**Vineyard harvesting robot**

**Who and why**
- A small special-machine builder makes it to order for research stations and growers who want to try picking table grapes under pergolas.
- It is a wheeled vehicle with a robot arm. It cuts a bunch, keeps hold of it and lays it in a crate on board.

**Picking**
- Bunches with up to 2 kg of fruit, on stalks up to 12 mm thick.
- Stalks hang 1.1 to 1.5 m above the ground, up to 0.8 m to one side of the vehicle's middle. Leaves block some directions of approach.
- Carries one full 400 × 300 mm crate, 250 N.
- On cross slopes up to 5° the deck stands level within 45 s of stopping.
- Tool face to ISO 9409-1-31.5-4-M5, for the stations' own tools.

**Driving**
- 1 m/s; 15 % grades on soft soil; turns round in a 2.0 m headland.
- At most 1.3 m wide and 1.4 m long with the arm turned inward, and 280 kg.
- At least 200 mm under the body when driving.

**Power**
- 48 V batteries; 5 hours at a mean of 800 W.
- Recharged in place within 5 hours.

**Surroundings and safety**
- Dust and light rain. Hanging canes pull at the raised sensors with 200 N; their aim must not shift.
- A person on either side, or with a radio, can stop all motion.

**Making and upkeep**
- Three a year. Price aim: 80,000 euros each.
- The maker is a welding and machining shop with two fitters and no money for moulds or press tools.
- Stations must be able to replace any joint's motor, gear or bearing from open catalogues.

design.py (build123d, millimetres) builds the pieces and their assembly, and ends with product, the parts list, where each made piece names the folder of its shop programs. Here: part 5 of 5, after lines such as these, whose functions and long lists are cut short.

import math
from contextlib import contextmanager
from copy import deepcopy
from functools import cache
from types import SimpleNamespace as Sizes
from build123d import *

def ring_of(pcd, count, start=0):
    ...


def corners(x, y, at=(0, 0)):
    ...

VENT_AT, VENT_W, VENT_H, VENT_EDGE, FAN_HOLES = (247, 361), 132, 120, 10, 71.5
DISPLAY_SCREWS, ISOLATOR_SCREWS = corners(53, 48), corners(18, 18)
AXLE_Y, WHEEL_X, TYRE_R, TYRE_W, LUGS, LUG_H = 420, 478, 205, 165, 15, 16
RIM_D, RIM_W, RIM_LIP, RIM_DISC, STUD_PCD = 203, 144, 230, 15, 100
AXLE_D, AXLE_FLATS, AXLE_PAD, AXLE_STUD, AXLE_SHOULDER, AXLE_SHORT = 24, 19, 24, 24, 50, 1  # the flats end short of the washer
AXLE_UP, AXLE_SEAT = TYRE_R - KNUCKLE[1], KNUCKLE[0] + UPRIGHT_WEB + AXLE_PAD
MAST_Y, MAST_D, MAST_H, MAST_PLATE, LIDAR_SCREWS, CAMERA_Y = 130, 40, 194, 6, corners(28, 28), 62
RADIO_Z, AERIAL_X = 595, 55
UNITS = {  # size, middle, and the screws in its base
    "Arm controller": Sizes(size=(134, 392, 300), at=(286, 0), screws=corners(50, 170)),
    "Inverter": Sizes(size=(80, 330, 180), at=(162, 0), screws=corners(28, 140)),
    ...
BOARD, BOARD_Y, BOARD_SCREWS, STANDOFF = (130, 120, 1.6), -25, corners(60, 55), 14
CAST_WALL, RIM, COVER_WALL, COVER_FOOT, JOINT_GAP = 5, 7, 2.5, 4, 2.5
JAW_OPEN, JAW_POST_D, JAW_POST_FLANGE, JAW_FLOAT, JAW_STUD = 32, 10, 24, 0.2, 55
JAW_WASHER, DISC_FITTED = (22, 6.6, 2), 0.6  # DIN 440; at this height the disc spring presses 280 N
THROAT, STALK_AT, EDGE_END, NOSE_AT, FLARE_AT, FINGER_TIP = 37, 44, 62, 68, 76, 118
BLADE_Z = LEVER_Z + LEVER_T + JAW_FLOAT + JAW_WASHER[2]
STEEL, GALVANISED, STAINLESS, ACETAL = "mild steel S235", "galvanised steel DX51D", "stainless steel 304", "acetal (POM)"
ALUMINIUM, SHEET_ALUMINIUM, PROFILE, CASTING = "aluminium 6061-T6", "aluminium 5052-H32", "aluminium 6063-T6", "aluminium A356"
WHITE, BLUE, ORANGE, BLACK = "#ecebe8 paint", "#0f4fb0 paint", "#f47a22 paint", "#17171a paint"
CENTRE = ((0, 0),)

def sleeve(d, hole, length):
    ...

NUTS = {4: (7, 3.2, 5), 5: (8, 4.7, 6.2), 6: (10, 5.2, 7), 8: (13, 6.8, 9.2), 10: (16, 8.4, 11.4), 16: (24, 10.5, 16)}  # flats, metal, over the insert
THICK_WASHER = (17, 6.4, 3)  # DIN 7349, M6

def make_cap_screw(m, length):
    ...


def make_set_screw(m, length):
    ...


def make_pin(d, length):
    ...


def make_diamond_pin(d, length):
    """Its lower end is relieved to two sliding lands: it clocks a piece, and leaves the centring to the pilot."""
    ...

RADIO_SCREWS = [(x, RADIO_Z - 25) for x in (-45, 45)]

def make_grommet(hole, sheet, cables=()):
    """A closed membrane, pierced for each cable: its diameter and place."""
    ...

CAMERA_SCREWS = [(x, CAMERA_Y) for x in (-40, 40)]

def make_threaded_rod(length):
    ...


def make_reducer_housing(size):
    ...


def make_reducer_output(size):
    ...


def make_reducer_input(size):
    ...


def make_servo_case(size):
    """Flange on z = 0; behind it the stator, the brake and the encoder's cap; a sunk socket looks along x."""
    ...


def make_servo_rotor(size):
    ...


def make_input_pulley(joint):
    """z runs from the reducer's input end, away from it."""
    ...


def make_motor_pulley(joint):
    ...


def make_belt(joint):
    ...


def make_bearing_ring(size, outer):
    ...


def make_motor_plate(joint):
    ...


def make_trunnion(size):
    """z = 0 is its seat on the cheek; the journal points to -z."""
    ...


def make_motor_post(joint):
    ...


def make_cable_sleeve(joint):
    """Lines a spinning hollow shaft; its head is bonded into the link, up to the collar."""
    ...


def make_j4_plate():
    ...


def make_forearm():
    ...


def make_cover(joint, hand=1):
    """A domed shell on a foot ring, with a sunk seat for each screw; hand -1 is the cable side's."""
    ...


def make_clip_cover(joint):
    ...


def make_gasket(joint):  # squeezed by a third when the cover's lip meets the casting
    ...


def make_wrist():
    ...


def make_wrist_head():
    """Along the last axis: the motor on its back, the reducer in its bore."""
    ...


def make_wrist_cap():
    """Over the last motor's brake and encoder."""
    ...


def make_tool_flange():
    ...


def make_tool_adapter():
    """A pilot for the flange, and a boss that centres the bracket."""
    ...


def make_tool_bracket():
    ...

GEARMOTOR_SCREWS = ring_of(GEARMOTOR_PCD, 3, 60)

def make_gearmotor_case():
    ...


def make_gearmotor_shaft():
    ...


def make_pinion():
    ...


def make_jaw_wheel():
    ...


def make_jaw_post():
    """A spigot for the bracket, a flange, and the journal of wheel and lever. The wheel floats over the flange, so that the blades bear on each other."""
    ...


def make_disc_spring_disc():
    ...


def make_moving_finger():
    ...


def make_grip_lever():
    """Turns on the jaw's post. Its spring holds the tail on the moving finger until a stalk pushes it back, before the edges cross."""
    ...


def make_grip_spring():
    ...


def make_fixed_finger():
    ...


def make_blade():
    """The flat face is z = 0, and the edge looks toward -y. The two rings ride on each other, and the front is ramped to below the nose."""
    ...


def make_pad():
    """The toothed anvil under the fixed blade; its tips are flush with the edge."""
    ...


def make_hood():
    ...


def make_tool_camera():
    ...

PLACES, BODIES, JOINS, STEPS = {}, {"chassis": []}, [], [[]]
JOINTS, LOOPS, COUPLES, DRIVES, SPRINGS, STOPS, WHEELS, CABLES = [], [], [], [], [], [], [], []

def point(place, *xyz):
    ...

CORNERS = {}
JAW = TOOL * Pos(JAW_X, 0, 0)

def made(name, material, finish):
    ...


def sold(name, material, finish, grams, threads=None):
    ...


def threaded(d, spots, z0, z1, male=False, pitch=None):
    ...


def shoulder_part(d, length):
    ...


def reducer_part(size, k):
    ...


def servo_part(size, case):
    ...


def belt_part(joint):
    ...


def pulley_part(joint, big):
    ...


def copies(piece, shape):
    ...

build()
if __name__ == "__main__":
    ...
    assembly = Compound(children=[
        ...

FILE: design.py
        *copies("J3 motor pulley", make_motor_pulley("J3")),  # J3 motor pulley
        *copies("J3 belt", make_belt("J3")),  # J3 belt
        *copies("Upper arm gasket", make_gasket("J3")),  # Upper arm gasket
        *copies("Upper arm belt cover", make_clip_cover("J3")),  # Upper arm belt cover
        *copies("Upper arm cable cover", make_cover("J3", -1)),  # Upper arm cable cover
        *copies("J4 plate", make_j4_plate()),  # J4 plate
        *copies("Reducer 14 housing", make_reducer_housing("14")),  # Reducer 14 housing
        *copies("Reducer 14 output", make_reducer_output("14")),  # Reducer 14 output
        *copies("Reducer 14 input", make_reducer_input("14")),  # Reducer 14 input
        *copies("J4 input pulley", make_input_pulley("J4")),  # J4 input pulley
        *copies("J4 motor post", make_motor_post("J4")),  # J4 motor post
        *copies("Servo 100 W case", make_servo_case("100 W")),  # Servo 100 W case
        *copies("Servo 100 W rotor", make_servo_rotor("100 W")),  # Servo 100 W rotor
        *copies("J4 motor plate", make_motor_plate("J4")),  # J4 motor plate
        *copies("J4 motor pulley", make_motor_pulley("J4")),  # J4 motor pulley
        *copies("Set screw M3x5", make_set_screw(3, 5)),  # Set screw M3x5
        *copies("Cap screw M4x45", make_cap_screw(4, 45)),  # Cap screw M4x45
        *copies("J4 belt", make_belt("J4")),  # J4 belt
        *copies("Forearm", make_forearm()),  # Forearm
        *copies("Dowel 3x8", make_diamond_pin(3, 8)),  # Dowel 3x8
        *copies("Cap screw M3x12", make_cap_screw(3, 12)),  # Cap screw M3x12
        *copies("J4 cable sleeve", make_cable_sleeve("J4")),  # J4 cable sleeve
        *copies("Forearm plug", make_grommet(44, CAST_WALL)),  # Forearm plug
        *copies("Wrist", make_wrist()),  # Wrist
        *copies("Reducer short housing", make_reducer_housing("short")),  # Reducer short housing
        *copies("Reducer short output", make_reducer_output("short")),  # Reducer short output
        *copies("Reducer short input", make_reducer_input("short")),  # Reducer short input
        *copies("Wrist trunnion", make_trunnion("Wrist trunnion")),  # Wrist trunnion
        *copies("Wrist trunnion bearing inner", make_bearing_ring("Wrist trunnion", False)),  # Wrist trunnion bearing inner
        *copies("Wrist trunnion bearing outer", make_bearing_ring("Wrist trunnion", True)),  # Wrist trunnion bearing outer
        *copies("J5 input pulley", make_input_pulley("J5")),  # J5 input pulley
        *copies("Servo 50 W case", make_servo_case("50 W")),  # Servo 50 W case
        *copies("Servo 50 W rotor", make_servo_rotor("50 W")),  # Servo 50 W rotor
        *copies("J5 motor plate", make_motor_plate("J5")),  # J5 motor plate
        *copies("J5 motor pulley", make_motor_pulley("J5")),  # J5 motor pulley
        *copies("J5 belt", make_belt("J5")),  # J5 belt
        *copies("Forearm gasket", make_gasket("J5")),  # Forearm gasket
        *copies("Forearm belt cover", make_cover("J5")),  # Forearm belt cover
        *copies("Forearm cable cover", make_cover("J5", -1)),  # Forearm cable cover
        *copies("Wrist head", make_wrist_head()),  # Wrist head
        *copies("Cap screw M3x25", make_cap_screw(3, 25)),  # Cap screw M3x25
        *copies("Wrist cap", make_wrist_cap()),  # Wrist cap
        *copies("Tool flange", make_tool_flange()),  # Tool flange
        *copies("Tool adapter", make_tool_adapter()),  # Tool adapter
        *copies("Dowel", make_pin(5, 20)),  # Dowel
        *copies("Tool bracket", make_tool_bracket()),  # Tool bracket
        *copies("Cap screw M5x20", make_cap_screw(5, 20)),  # Cap screw M5x20
        *copies("Jaw motor case", make_gearmotor_case()),  # Jaw motor case
        *copies("Jaw motor shaft", make_gearmotor_shaft()),  # Jaw motor shaft
        *copies("Pinion", make_pinion()),  # Pinion
        *copies("Fixed finger", make_fixed_finger()),  # Fixed finger
        *copies("Pad", make_pad()),  # Pad
        *copies("Blade", make_blade()),  # Blade
        *copies("Jaw post", make_jaw_post()),  # Jaw post
        *copies("Jaw stud", make_threaded_rod(JAW_STUD)),  # Jaw stud
        *copies("Jaw wheel", make_jaw_wheel()),  # Jaw wheel
        *copies("Moving finger", make_moving_finger()),  # Moving finger
        *copies("Grip spring", make_grip_spring()),  # Grip spring
        *copies("Grip lever", make_grip_lever()),  # Grip lever
        *copies("Jaw washer", sleeve(*JAW_WASHER)),  # Jaw washer
        *copies("Disc spring", make_disc_spring_disc()),  # Disc spring
        *copies("Thick washer M6", sleeve(*THICK_WASHER)),  # Thick washer M6
        *copies("Hood", make_hood()),  # Hood
        *copies("Tool camera", make_tool_camera()),  # Tool camera
    ])
    product = {
        "name": "Vineyard harvesting robot",
        "yearly": 3,
        "pieces": {
            "Long rail": made("Long rail", STEEL, WHITE),
            "Cross rail": made("Cross rail", STEEL, WHITE),
            "Floor": made("Floor", STEEL, WHITE),
            "Corner post": made("Corner post", STEEL, WHITE),
            "Middle post": made("Middle post", STEEL, WHITE),
            "Crush tube": made("Crush tube", STEEL, WHITE),
            "Mast bush": made("Mast bush", STEEL, WHITE),
            "Nose flange": made("Nose flange", STEEL, WHITE),
            "Nose rail": made("Nose rail", STEEL, WHITE),
            "Nose bar": made("Nose bar", STEEL, WHITE),
            "Nose floor": made("Nose floor", STEEL, WHITE),
            "Nose post": made("Nose post", STEEL, WHITE),
            "Nose side": made("Nose side", STEEL, WHITE),
            "Nose filler": made("Nose filler", STEEL, WHITE),
            "Pivot bracket": made("Pivot bracket", STEEL, WHITE),
            "Rocker post": made("Rocker post", STEEL, WHITE),
            "Tower plate": made("Tower plate", STEEL, WHITE),
            "Cap screw M8x50": {"bought": "ISO4762 M8x50"},
            "Lock nut M8": {"bought": "ISO7040 M8"},
            "Wheel driver": sold("brushless motor driver 48 V, 15 A in and 30 A a phase, with brake output and safe torque off", "aluminium", "aluminium", 900, threaded(4, UNITS["Wheel driver"].screws, 0, 12)),
            "Nose grommet": sold("rubber grommet for an 18 hole, 1.5 sheet", "rubber", "black rubber", 2),
            "Cap screw M4x10": {"bought": "ISO4762 M4x10"},
            "Deck": made("Deck", STEEL, BLUE),
            "Deck grommet": sold("membrane grommet for a 48 hole, 2 sheet", "rubber", "black rubber", 8),
            "Conduit grommet": sold("grommet for a 48 hole, 2 sheet, and 25 conduit", "rubber", "black rubber", 7),
            "Mast foot": made("Mast foot", STEEL, WHITE),
            "Mast tube": made("Mast tube", STEEL, WHITE),
            "Mast head": made("Mast head", STEEL, WHITE),
            "Lidar body": sold("spinning lidar, 32 beams, 24 V 18 W", "aluminium", "aluminium", 400, threaded(4, LIDAR_SCREWS, 0, 8)),
            "Lidar window": sold("spinning lidar, 32 beams, 24 V 18 W", "plastic", "black plastic", 45),
            "Cap screw M4x12": {"bought": "ISO4762 M4x12"},
            "Stereo camera": sold("stereo camera, 120 mm base, USB 5 V 2 W", "aluminium", "black paint", 170, threaded(4, [(x, 0) for x, _ in CAMERA_SCREWS], 0, -8)),
            "Tapping screw": {"bought": "TAPPING 4.2x13"},
            "Deck rail": made("Deck rail", PROFILE, "aluminium"),
            "Slot nut M5": sold("slot nut for an 8 mm slot, M5", "steel", "zinc steel", 11, threaded(5, CENTRE, 1.2, -6.4)),
            "Slot nut M8": sold("slot nut for an 8 mm slot, M8", "steel", "zinc steel", 11, threaded(8, CENTRE, 1.2, -6.4)),
            "Cap screw M8x70": {"bought": "ISO4762 M8x70"},
            "Crate rail": made("Crate rail", PROFILE, "aluminium"),
            "Cap screw M5x45": {"bought": "ISO4762 M5x45"},
            "Rail cap": sold("end cap for 20 x 40 profile", "PA6", "black plastic", 3),
            "Arm plate": made("Arm plate", ALUMINIUM, "aluminium"),
            "Cap screw M8x25": {"bought": "ISO4762 M8x25"},
            "Dowel 6x16": {"bought": "ISO2338 6x16"},
            "Cap screw M5x12": {"bought": "ISO4762 M5x12"},
            "Ring lug": sold("ring lug M5, 6 mm2, bent 45 degrees", "copper", "tin", 2.5),
            "Lock nut M5": {"bought": "ISO7040 M5"},
            "Inverter": sold("sine inverter 48 V to 230 V, 2000 W, with 10 A breaker and 30 mA residual current trip of type B", "aluminium", "blue paint", 4200, threaded(6, UNITS["Inverter"].screws, 0, 12)),
            "Cap screw M6x12": {"bought": "ISO4762 M6x12"},
            "Arm controller": sold("six-axis servo controller 230 V 1.5 kW, with brake outputs and safe torque off", "aluminium", "dark grey paint", 9800, threaded(6, UNITS["Arm controller"].screws, 0, 12)),
            "Battery": sold("LiFePO4 battery 51.2 V 40 Ah with protection board, thermistor and 50 A terminal fuse", "plastic", "dark grey plastic", 20500),
            "Power shelf": made("Power shelf", SHEET_ALUMINIUM, "aluminium"),
            "Fuse block": sold("fuse block 58 V with 100 A main fuse, three live and four switched ways, and a negative bus", "plastic", "black plastic", 260, threaded(4, UNITS["Fuse block"].screws, 0, 12)),
            "Contactor": sold("DC contactor 48 V 100 A, 24 V coil, with mirror contact", "plastic", "black plastic", 350, threaded(4, UNITS["Contactor"].screws, 0, 12)),
            "Safety relay": sold("two-channel safety relay 24 V, 8 A contacts, with monitored reset, radio stop receiver and aerial socket", "plastic", "yellow plastic", 280, threaded(4, UNITS["Safety relay"].screws, 0, 12)),
            "Precharge unit": sold("two-channel precharge unit 58 V, 47 ohm, with delayed coil outputs", "aluminium", "aluminium", 220, threaded(4, UNITS["Precharge unit"].screws, 0, 12)),
            "Inclinometer": sold("two-axis inclinometer with gyroscope, 0.1 degree, USB 5 V", "aluminium", "black paint", 90, threaded(4, UNITS["Inclinometer"].screws, 0, 12)),
            "Tie rod": {"bought": "ROD M6x240"},
            "Lock nut M6": {"bought": "ISO7040 M6"},
            "Computer shelf": made("Computer shelf", SHEET_ALUMINIUM, "aluminium"),
            "Computer": sold("embedded vision computer 24 V 60 W", "aluminium", "black paint", 1100, threaded(4, UNITS["Computer"].screws, 0, 12)),
            "Converter": sold("DC converter 48 V to 24 V, 15 A, with remote on/off terminals", "aluminium", "aluminium", 480, threaded(4, UNITS["Converter"].screws, 0, 12)),
            "Branch fuses": sold("blade fuse block 32 V, six ways, with a negative bus", "plastic", "black plastic", 95, threaded(4, UNITS["Branch fuses"].screws, 0, 12)),
            "Standoff": sold("hexagon standoff M3 x 14, tapped through", "brass", "nickel", 2, threaded(3, CENTRE, 0, STANDOFF)),
            "Cap screw M3x8": {"bought": "ISO4762 M3x8"},
            "Lift board": made("Lift board", "FR4", "green"),
            "Door bar": made("Door bar", STEEL, WHITE),
            "Door": made("Door", STEEL, BLUE),
            "Control panel": made("Control panel", GALVANISED, "zinc steel"),
            "Display": sold("inverter remote display with two keys", "plastic", "black plastic", 220, threaded(3, DISPLAY_SCREWS, 0, 6)),
            "Cap screw M3x6": {"bought": "ISO4762 M3x6"},
            "Button": sold("push button 16 mm, 24 V 3 A", "plastic", "white plastic", 14, threaded(16, CENTRE, 0, -14, True, 1)),
            "Panel nut M16": sold("panel nut M16 x 1", "brass", "nickel", 3.8, threaded(16, CENTRE, 0, 4, pitch=1)),
            "Meter": sold("panel volt and ampere meter 48 x 29", "plastic", "black plastic", 20),
            "Red switch": sold("rocker switch 24 V 16 A, two poles", "plastic", "red plastic", 14),
            "Isolator": sold("rotary battery isolator 58 V 100 A", "plastic", "yellow plastic", 210, threaded(4, ISOLATOR_SCREWS, 0, 9)),
            "Isolator knob": sold("rotary battery isolator 58 V 100 A", "plastic", "red plastic", 25),
            "Stop panel": made("Stop panel", GALVANISED, "zinc steel"),
            "Stop button": sold("emergency stop button 22 mm, two break contacts", "plastic", "red plastic", 60, threaded(22, CENTRE, 0, -14, True, 1)),
            "Panel nut M22": sold("panel nut M22 x 1", "brass", "nickel", 10.7, threaded(22, CENTRE, 0, 5, pitch=1)),
            "End panel": made("End panel", GALVANISED, "zinc steel"),
            "Charging panel": made("Charging panel", GALVANISED, "zinc steel"),
            "Charging socket": sold("charging socket M32, 60 V 30 A, touch-proof, IP67, with a pilot contact", "plastic", "black plastic", 45, threaded(32, CENTRE, 0, -12, True, 1.5)),
            "Panel grommet": sold("membrane grommet for a 48 hole, 1.5 sheet", "rubber", "black rubber", 10),
            "Fan": sold("fan 80 x 25, 24 V 2 W", "plastic", "black plastic", 85, threaded(4, corners(FAN_HOLES / 2, FAN_HOLES / 2), 0, 25)),
            "Side vent": made("Side vent", "PA12", "#17a05a plastic"),
            "Cap screw M4x16": {"bought": "ISO4762 M4x16"},
            "Lock nut M4": {"bought": "ISO10511 M4"},
            "Centre panel": made("Centre panel", GALVANISED, "zinc steel"),
            "Radio": sold("outdoor radio router 24 V 8 W with three whip aerials and a lead-through for a fourth", "plastic", "black plastic", 520, threaded(4, [(x, z - RADIO_Z) for x, z in RADIO_SCREWS], 0, 8) + [{"male": False, "d": 6, "pitch": 0.75, "from": [AERIAL_X, 45, 17], "to": [AERIAL_X, 37, 17]}]),
            "Cap screw M4x8": {"bought": "ISO4762 M4x8"},
            "Loop aerial": sold("crossed-loop aerial", "plastic", "#1560c8 plastic", 70, threaded(6, CENTRE, 0, -7, True, 0.75)),
            "Outer sleeve": made("Outer sleeve", STEEL, WHITE),
            "Wishbone leg": made("Wishbone leg", STEEL, WHITE),
            "Wishbone brace": made("Wishbone brace", STEEL, WHITE),
            "Inner sleeve": made("Inner sleeve", STEEL, WHITE),
            "Seat plate": made("Seat plate", STEEL, WHITE),
            "Damper tab": made("Damper tab", STEEL, WHITE),
            "Pivot bush": sold("flanged plain bush 10 x 12 x 12, flange 18 x 1, dry-running", ACETAL, "white plastic", 0.8),
            "Shoulder screw 10x50": shoulder_part(10, 50),
            "Hoop": made("Hoop", STEEL, WHITE),
            "Damper body": sold("coil-over damper, 51 stroke, 12 of it taken up by a bump spacer, with threaded body and rubber bump stop", "steel", "chrome", 520, threaded(30, CENTRE, 87, 135, True, 1.5)),
            "Damper rod": sold("coil-over damper, 51 stroke, 12 of it taken up by a bump spacer, with threaded body and rubber bump stop", "steel", "chrome", 300),
            "Damper buffer": sold("coil-over damper, 51 stroke, 12 of it taken up by a bump spacer, with threaded body and rubber bump stop", "rubber", "black rubber", 13),
            "Coil spring": made("Coil spring", "spring steel", "chrome"),
            "Spring collar": sold("slotted ring nut M30 x 1.5", "steel", "chrome", 42, threaded(30, CENTRE, 0, 6, pitch=1.5)),
            "Rocker bush": sold("flanged plain bush 8 x 10 x 10, flange 15 x 1, dry-running", ACETAL, "white plastic", 0.5),
            "Rocker plate": made("Rocker plate", STAINLESS, "stainless steel"),
            "Rocker spacer": made("Rocker spacer", ALUMINIUM, "aluminium"),
            "Cap screw M6x40": {"bought": "ISO4762 M6x40"},
            "Shoulder screw 8x30": shoulder_part(8, 30),
            "Shoulder screw 8x80": shoulder_part(8, 80),
            "Sensor spacer": made("Sensor spacer", ALUMINIUM, "aluminium"),
            "Sensor body": sold("linear position sensor, 75 stroke, 5 V, with rod ends", "aluminium", "aluminium", 90),
            "Sensor rod": sold("linear position sensor, 75 stroke, 5 V, with rod ends", "stainless steel", "stainless steel", 35),
            "Actuator body": sold("linear actuator 24 V 1.5 A, 3000 N, 3 mm/s, stroke 100, 225 closed, self-locking to 5000 N, with potentiometer and end switches", "aluminium", "#d5d9dd paint", 850),
            "Actuator rod": sold("linear actuator 24 V 1.5 A, 3000 N, 3 mm/s, stroke 100, 225 closed, self-locking to 5000 N, with potentiometer and end switches", "stainless steel", "chrome", 280),
            "Upright": made("Upright", STEEL, WHITE),
            "Upright cap": made("Upright cap", STEEL, WHITE),
            "Axle pad": made("Axle pad", STEEL, WHITE),
            "Hub motor stator": sold("geared hub motor 48 V 500 W, 80 N m at 56 rpm, 130 N m peak, with Hall sensors and brake", "steel", "steel", 4200, threaded(16, CENTRE, AXLE_SEAT - WHEEL_X - AXLE_PAD, AXLE_SEAT - WHEEL_X - AXLE_PAD - AXLE_STUD, True, 1.5)),
            "Hub motor shell": sold("geared hub motor 48 V 500 W, 80 N m at 56 rpm, 130 N m peak, with Hall sensors and brake", "aluminium", "aluminium", 2600, threaded(10, ring_of(STUD_PCD, 4, 45), RIM_DISC, RIM_DISC + 20, True)),
            "Axle washer": sold("hardened washer DIN 6340, 17 x 40 x 6", "steel", "zinc steel", 48),
            "Axle nut": sold("lock nut DIN 985 M16 x 1.5", "steel", "zinc steel", 30, threaded(16, CENTRE, 0, NUTS[16][1], pitch=1.5)),
            "Set screw M8x25": {"bought": "ISO4026 M8x25"},
            "Shoulder screw 10x80": shoulder_part(10, 80),
            "Tyre": sold("wheel with lugged tyre 16x6.50-8 on a steel rim, four holes on 100", "rubber", "#3a3a3c rubber", 4300),
            "Rim": sold("wheel with lugged tyre 16x6.50-8 on a steel rim, four holes on 100", "steel", "#c5ccd3 paint", 2700),
            "Lock nut M10": {"bought": "ISO7040 M10"},
            "Nose cover": made("Nose cover", GALVANISED, "zinc steel"),
            "Nose vent": made("Nose vent", "PA12", "black plastic"),
            "Base": made("Base", CASTING, BLUE),
            "J1 plate": made("J1 plate", ALUMINIUM, "aluminium"),
            "Reducer 25 housing": reducer_part("25", 0),
            "Reducer 25 output": reducer_part("25", 1),
            "Reducer 25 input": reducer_part("25", 2),
            "J1 input pulley": pulley_part("J1", True),
            "Cap screw M3x10": {"bought": "ISO4762 M3x10"},
            "J1 motor post": made("J1 motor post", ALUMINIUM, "aluminium"),
            "Servo 400 W case": servo_part("400 W", True),
            "Servo 400 W rotor": servo_part("400 W", False),
            "J1 motor plate": made("J1 motor plate", ALUMINIUM, "aluminium"),
            "J1 motor pulley": pulley_part("J1", False),
            "Set screw M4x8": {"bought": "ISO4026 M4x8"},
            "Cap screw M5x55": {"bought": "ISO4762 M5x55"},
            "J1 belt": belt_part("J1"),
            "Cap screw M6x20": {"bought": "ISO4762 M6x20"},
            "J1 seal": sold("rotary shaft seal DIN 3760, 140 x 165 x 12, NBR", "rubber", "black rubber", 70),
            "Cap screw M8x12": {"bought": "ISO4762 M8x12"},
            "Connector plate": made("Connector plate", ALUMINIUM, "aluminium"),
            "Arm plug": sold("heavy circular plug M32, 41 crimp contacts, 600 V, earth first", "plastic", "white plastic", 120, threaded(32, CENTRE, 0, -12, True, 1.5)),
            "Panel nut M32": sold("panel nut M32 x 1.5", "brass", "nickel", 13.5, threaded(32, CENTRE, 0, 5, pitch=1.5)),
            "Cable gland": sold("cable gland M16 x 1.5", "plastic", "grey plastic", 9, threaded(16, CENTRE, 0, -12, True, 1.5)),
            "Gland nut": sold("gland nut M16 x 1.5", "PA6", "grey plastic", 1.3, threaded(16, CENTRE, 0, 5, pitch=1.5)),
            "Air coupling": sold("bulkhead push-in coupling for 6 mm hose", "plastic", "nickel", 14, threaded(10, CENTRE, 0, -12, True, 1)),
            "Panel nut M10": sold("panel nut M10 x 1", "brass", "nickel", 2.3, threaded(10, CENTRE, 0, 3, pitch=1)),
            "Turntable": made("Turntable", ALUMINIUM, ORANGE),
            "Dowel 4x12": sold("diamond dowel pin 4 m6 x 12, hardened and ground", "steel", "steel", 1),
            "Cap screw M4x14": {"bought": "ISO4762 M4x14"},
            "J1 cable sleeve": made("J1 cable sleeve", ALUMINIUM, "aluminium"),
            "Column": made("Column", CASTING, ORANGE),
            "Upper arm": made("Upper arm", CASTING, ORANGE),
            "Trunnion": made("Trunnion", "aluminium 7075-T6", "aluminium"),
            "Trunnion bearing inner": sold("sealed thin section ball bearing 60 x 78 x 10", "bearing steel", "steel", 25),
            "Trunnion bearing outer": sold("sealed thin section ball bearing 60 x 78 x 10", "bearing steel", "steel", 75),
            "J2 motor plate": made("J2 motor plate", ALUMINIUM, "aluminium"),
            "J2 belt": belt_part("J2"),
            "Column gasket": made("Column gasket", "foam", "black rubber"),
            "Column belt cover": made("Column belt cover", "PA12", "black plastic"),
            "Column cable cover": made("Column cable cover", "PA12", "black plastic"),
            "Conduit tie": sold("screw-on clip for 25 conduit", "PA6", "black plastic", 4),
            "Elbow": made("Elbow", CASTING, ORANGE),
            "Reducer 20 housing": reducer_part("20", 0),
            "Reducer 20 output": reducer_part("20", 1),
            "Reducer 20 input": reducer_part("20", 2),
            "Cap screw M3x16": {"bought": "ISO4762 M3x16"},
            "J3 input pulley": pulley_part("J3", True),
            "Button screw M3x10": {"bought": "ISO7380 M3x10"},
            "Servo 200 W case": servo_part("200 W", True),
            "Servo 200 W rotor": servo_part("200 W", False),
            "J3 motor pulley": pulley_part("J3", False),
            "J3 belt": belt_part("J3"),
            "Upper arm gasket": made("Upper arm gasket", "foam", "black rubber"),
            "Upper arm belt cover": made("Upper arm belt cover", "PA12", "black plastic"),
            "Upper arm cable cover": made("Upper arm cable cover", "PA12", "black plastic"),
            "J4 plate": made("J4 plate", ALUMINIUM, ORANGE),
            "Reducer 14 housing": reducer_part("14", 0),
            "Reducer 14 output": reducer_part("14", 1),
            "Reducer 14 input": reducer_part("14", 2),
            "J4 input pulley": pulley_part("J4", True),
            "J4 motor post": made("J4 motor post", ALUMINIUM, "aluminium"),
            "Servo 100 W case": servo_part("100 W", True),
            "Servo 100 W rotor": servo_part("100 W", False),
            "J4 motor plate": made("J4 motor plate", ALUMINIUM, "aluminium"),
            "J4 motor pulley": pulley_part("J4", False),
            "Set screw M3x5": {"bought": "ISO4026 M3x5"},
            "Cap screw M4x45": {"bought": "ISO4762 M4x45"},
            "J4 belt": belt_part("J4"),
            "Forearm": made("Forearm", CASTING, ORANGE),
            "Dowel 3x8": sold("diamond dowel pin 3 m6 x 8, hardened and ground", "steel", "steel", 0.4),
            "Cap screw M3x12": {"bought": "ISO4762 M3x12"},
            "J4 cable sleeve": made("J4 cable sleeve", ALUMINIUM, "aluminium"),
            "Forearm plug": sold("blind grommet for a 44 hole, 5 wall", "rubber", "black rubber", 9),
            "Wrist": made("Wrist", ALUMINIUM, BLACK),
            "Reducer short housing": reducer_part("short", 0),
            "Reducer short output": reducer_part("short", 1),
            "Reducer short input": reducer_part("short", 2),
            "Wrist trunnion": made("Wrist trunnion", "aluminium 7075-T6", "aluminium"),
            "Wrist trunnion bearing inner": sold("sealed thin section ball bearing 30 x 42 x 7", "bearing steel", "steel", 6),
            "Wrist trunnion bearing outer": sold("sealed thin section ball bearing 30 x 42 x 7", "bearing steel", "steel", 18),
            "J5 input pulley": pulley_part("J5", True),
            "Servo 50 W case": servo_part("50 W", True),
            "Servo 50 W rotor": servo_part("50 W", False),
            "J5 motor plate": made("J5 motor plate", ALUMINIUM, "aluminium"),
            "J5 motor pulley": pulley_part("J5", False),
            "J5 belt": belt_part("J5"),
            "Forearm gasket": made("Forearm gasket", "foam", "black rubber"),
            "Forearm belt cover": made("Forearm belt cover", "PA12", "black plastic"),
            "Forearm cable cover": made("Forearm cable cover", "PA12", "black plastic"),
            "Wrist head": made("Wrist head", ALUMINIUM, BLACK),
            "Cap screw M3x25": {"bought": "ISO4762 M3x25"},
            "Wrist cap": made("Wrist cap", "PA12", "black plastic"),
            "Tool flange": made("Tool flange", STAINLESS, "stainless steel"),
            "Tool adapter": made("Tool adapter", ALUMINIUM, "aluminium"),
            "Dowel": {"bought": "ISO2338 5x20"},
            "Tool bracket": made("Tool bracket", SHEET_ALUMINIUM, BLACK),
            "Cap screw M5x20": {"bought": "ISO4762 M5x20"},
            "Jaw motor case": sold("DC geared motor 24 V 1.5 A, 6 N m, 15 rpm, with encoder", "steel", "steel", 340, threaded(3, GEARMOTOR_SCREWS, 0, -6)),
            "Jaw motor shaft": sold("DC geared motor 24 V 1.5 A, 6 N m, 15 rpm, with encoder", "steel", "steel", 10),
            "Pinion": made("Pinion", "alloy steel 42CrMo4", "blackened steel"),
            "Fixed finger": made("Fixed finger", ALUMINIUM, BLACK),
            "Pad": made("Pad", STAINLESS, "stainless steel"),
            "Blade": made("Blade", "stainless steel 420", "stainless steel"),
            "Jaw post": made("Jaw post", "phosphor bronze", "bronze"),
            "Jaw stud": {"bought": "ROD M6x55"},
            "Jaw wheel": made("Jaw wheel", "alloy steel 42CrMo4", "blackened steel"),
            "Moving finger": made("Moving finger", ALUMINIUM, BLACK),
            "Grip spring": made("Grip spring", "spring steel", "zinc steel"),
            "Grip lever": made("Grip lever", STAINLESS, "stainless steel"),
            "Jaw washer": sold("washer DIN 440, 6.6 x 22 x 2", "stainless steel", "stainless steel", 5.5),
            "Disc spring": {**sold("disc spring DIN 2093 B, 12.5 x 6.2 x 0.5, 293 N", "spring steel 51CrV4", "blackened steel", 0.36), "flexible": True},
            "Thick washer M6": sold("thick washer DIN 7349, 6.4 x 17 x 3", "steel", "zinc steel", 4.6),
            "Hood": made("Hood", "PA12", "black plastic"),
            "Tool camera": sold("short-range depth camera, USB 5 V 2 W", "aluminium", "black paint", 55, threaded(3, [(0, -10), (0, 10)], 0, 6)),
        },
        "bodies": BODIES,
        "joins": JOINS,
        "joints": JOINTS,
        "loops": LOOPS,
        "couples": COUPLES,
        "springs": SPRINGS,
        "stops": STOPS,
        "drives": DRIVES,
        "tools": [{"on": "Fixed finger-1", "at": point(JAW, STALK_AT, 0, BLADE_Z), "payload_kg": 2}],  # 3 kg on the flange, with the tool
        "carries": [{"on": ["Deck rail-1", "Deck rail-2"], "newtons": 250}],  # a full crate, 400 x 300, between crate rail and mast, strapped to the rails' slots
        "rolls": {"along": [0, 1, 0], "wheels": WHEELS},
        # 48 V, 100 A: two 51.2 V 40 Ah batteries in parallel, each behind its own 50 A fuse, 16 mm2 leads; plus goes through the isolator to the fuse block's main fuse, minus to its negative bus.
        #   Contactor 2 switches four 20 A ways, one for each wheel driver (10 A, 15 A peak, two cores of 2.5 mm2); a driver's 8 mm cable carries its hub motor's phases, Hall signals and brake.
        #   A 60 A way feeds the inverter through contactor 1, with a black lead back to the bus. The converter has a 10 A way and two cores.
        #   The precharge unit bridges each contactor with 47 ohm, and lets its coil pull in when the load is within 5 V of the batteries.
        #   The charging socket has a 30 A way and two cores of 4 mm2: a 58.4 V 20 A mains charger fills both batteries in 4 hours, and its plug opens the stop loop.
        # 230 V, 9 A: from the inverter's breaker to the arm controller, three cores. The green lead earths the frame at its stud, and the white one the arm's base, under the J1 plate.
        #   The controller's 14 mm cable goes to the arm's plug: 18 phases, 6 brakes and their return, 6 screened encoder pairs and earth.
        #   From the plug an orange bundle of eight 600 V ETFE cores reaches each servo, J1 to J6: three phases and an earth of 0.25 mm2 (0.5 to J3, 0.75 to J1 and J2), a brake pair and a screened encoder pair.
        #   Each earth core ends on its servo's case, which is screwed to bare metal and so bonds that link. The crimped contacts are threaded first, and clipped into their plugs afterwards.
        # 24 V, 15 A: converter to the branch fuses: 10 A for the safety relay, 5 A for the computer, 1 A for each fan and for the meters.
        #   The red switch has two cores to the converter's remote on/off terminals, which its 48 V side feeds: it starts and stops this rail.
        #   The safety relay feeds the lift board (7.5 A at most): a bridge limited to 1.5 A for each of the four actuators and the jaw motor, so that each can stall within its rating.
        #   Its 5 V inputs read each corner's travel sensor and actuator potentiometer, which together give the wheel's height, and the jaw's encoder, which is zeroed with the noses shut.
        #   An actuator's five-core lead parts at the board: two cores to its bridge, three to its corner's sensor plug. The jaw's and the tool camera's leads run in the grey conduit.
        # The computer powers and reads lidar, inclinometer, radio, both cameras and three buttons; CAN goes to the wheel drivers, Ethernet to the arm controller, USB to the lift board.
        # Either stop button, or the radio stop on the loop aerial, opens the safety relay: both contactors drop, the lift board goes dead, arm and wheel drivers lose their torque and all brakes close.
        #   Only the fourth button, on the control panel, closes it again, and only if both mirror contacts have dropped. The red and yellow isolator there is the emergency off.
        "cables": CABLES,
        "order": STEPS[0],
        "show": [
            {"move": {"roll": 350}, "seconds": 1.2},
            {"move": {**{f"{corner} lift": -35 for corner in CORNERS}, "J1": -50, "J2": 20, "J3": -55, "J4": 25, "J5": 40, "J6": -25, "jaw": JAW_OPEN}, "seconds": 1.6},
            {"move": {"J2": 32, "J3": -70, "J5": 43}, "seconds": 0.7},
            {"move": {"jaw": 0}, "seconds": 0.6},
            {"move": {"J1": -165, "J2": 5, "J3": 25, "J4": 0, "J5": -25, "J6": 0}, "seconds": 1.6},
            {"move": {"jaw": JAW_OPEN}, "seconds": 0.5},
            {"move": {**{f"{corner} lift": 0 for corner in CORNERS}, "J1": 0, "J2": 0, "J3": 0, "J5": 0, "jaw": 0}, "seconds": 1.4},
        ],
        "spec": {"grams": 250000, "volts": 48, "watts": 800, "run_hours": 5},
    }
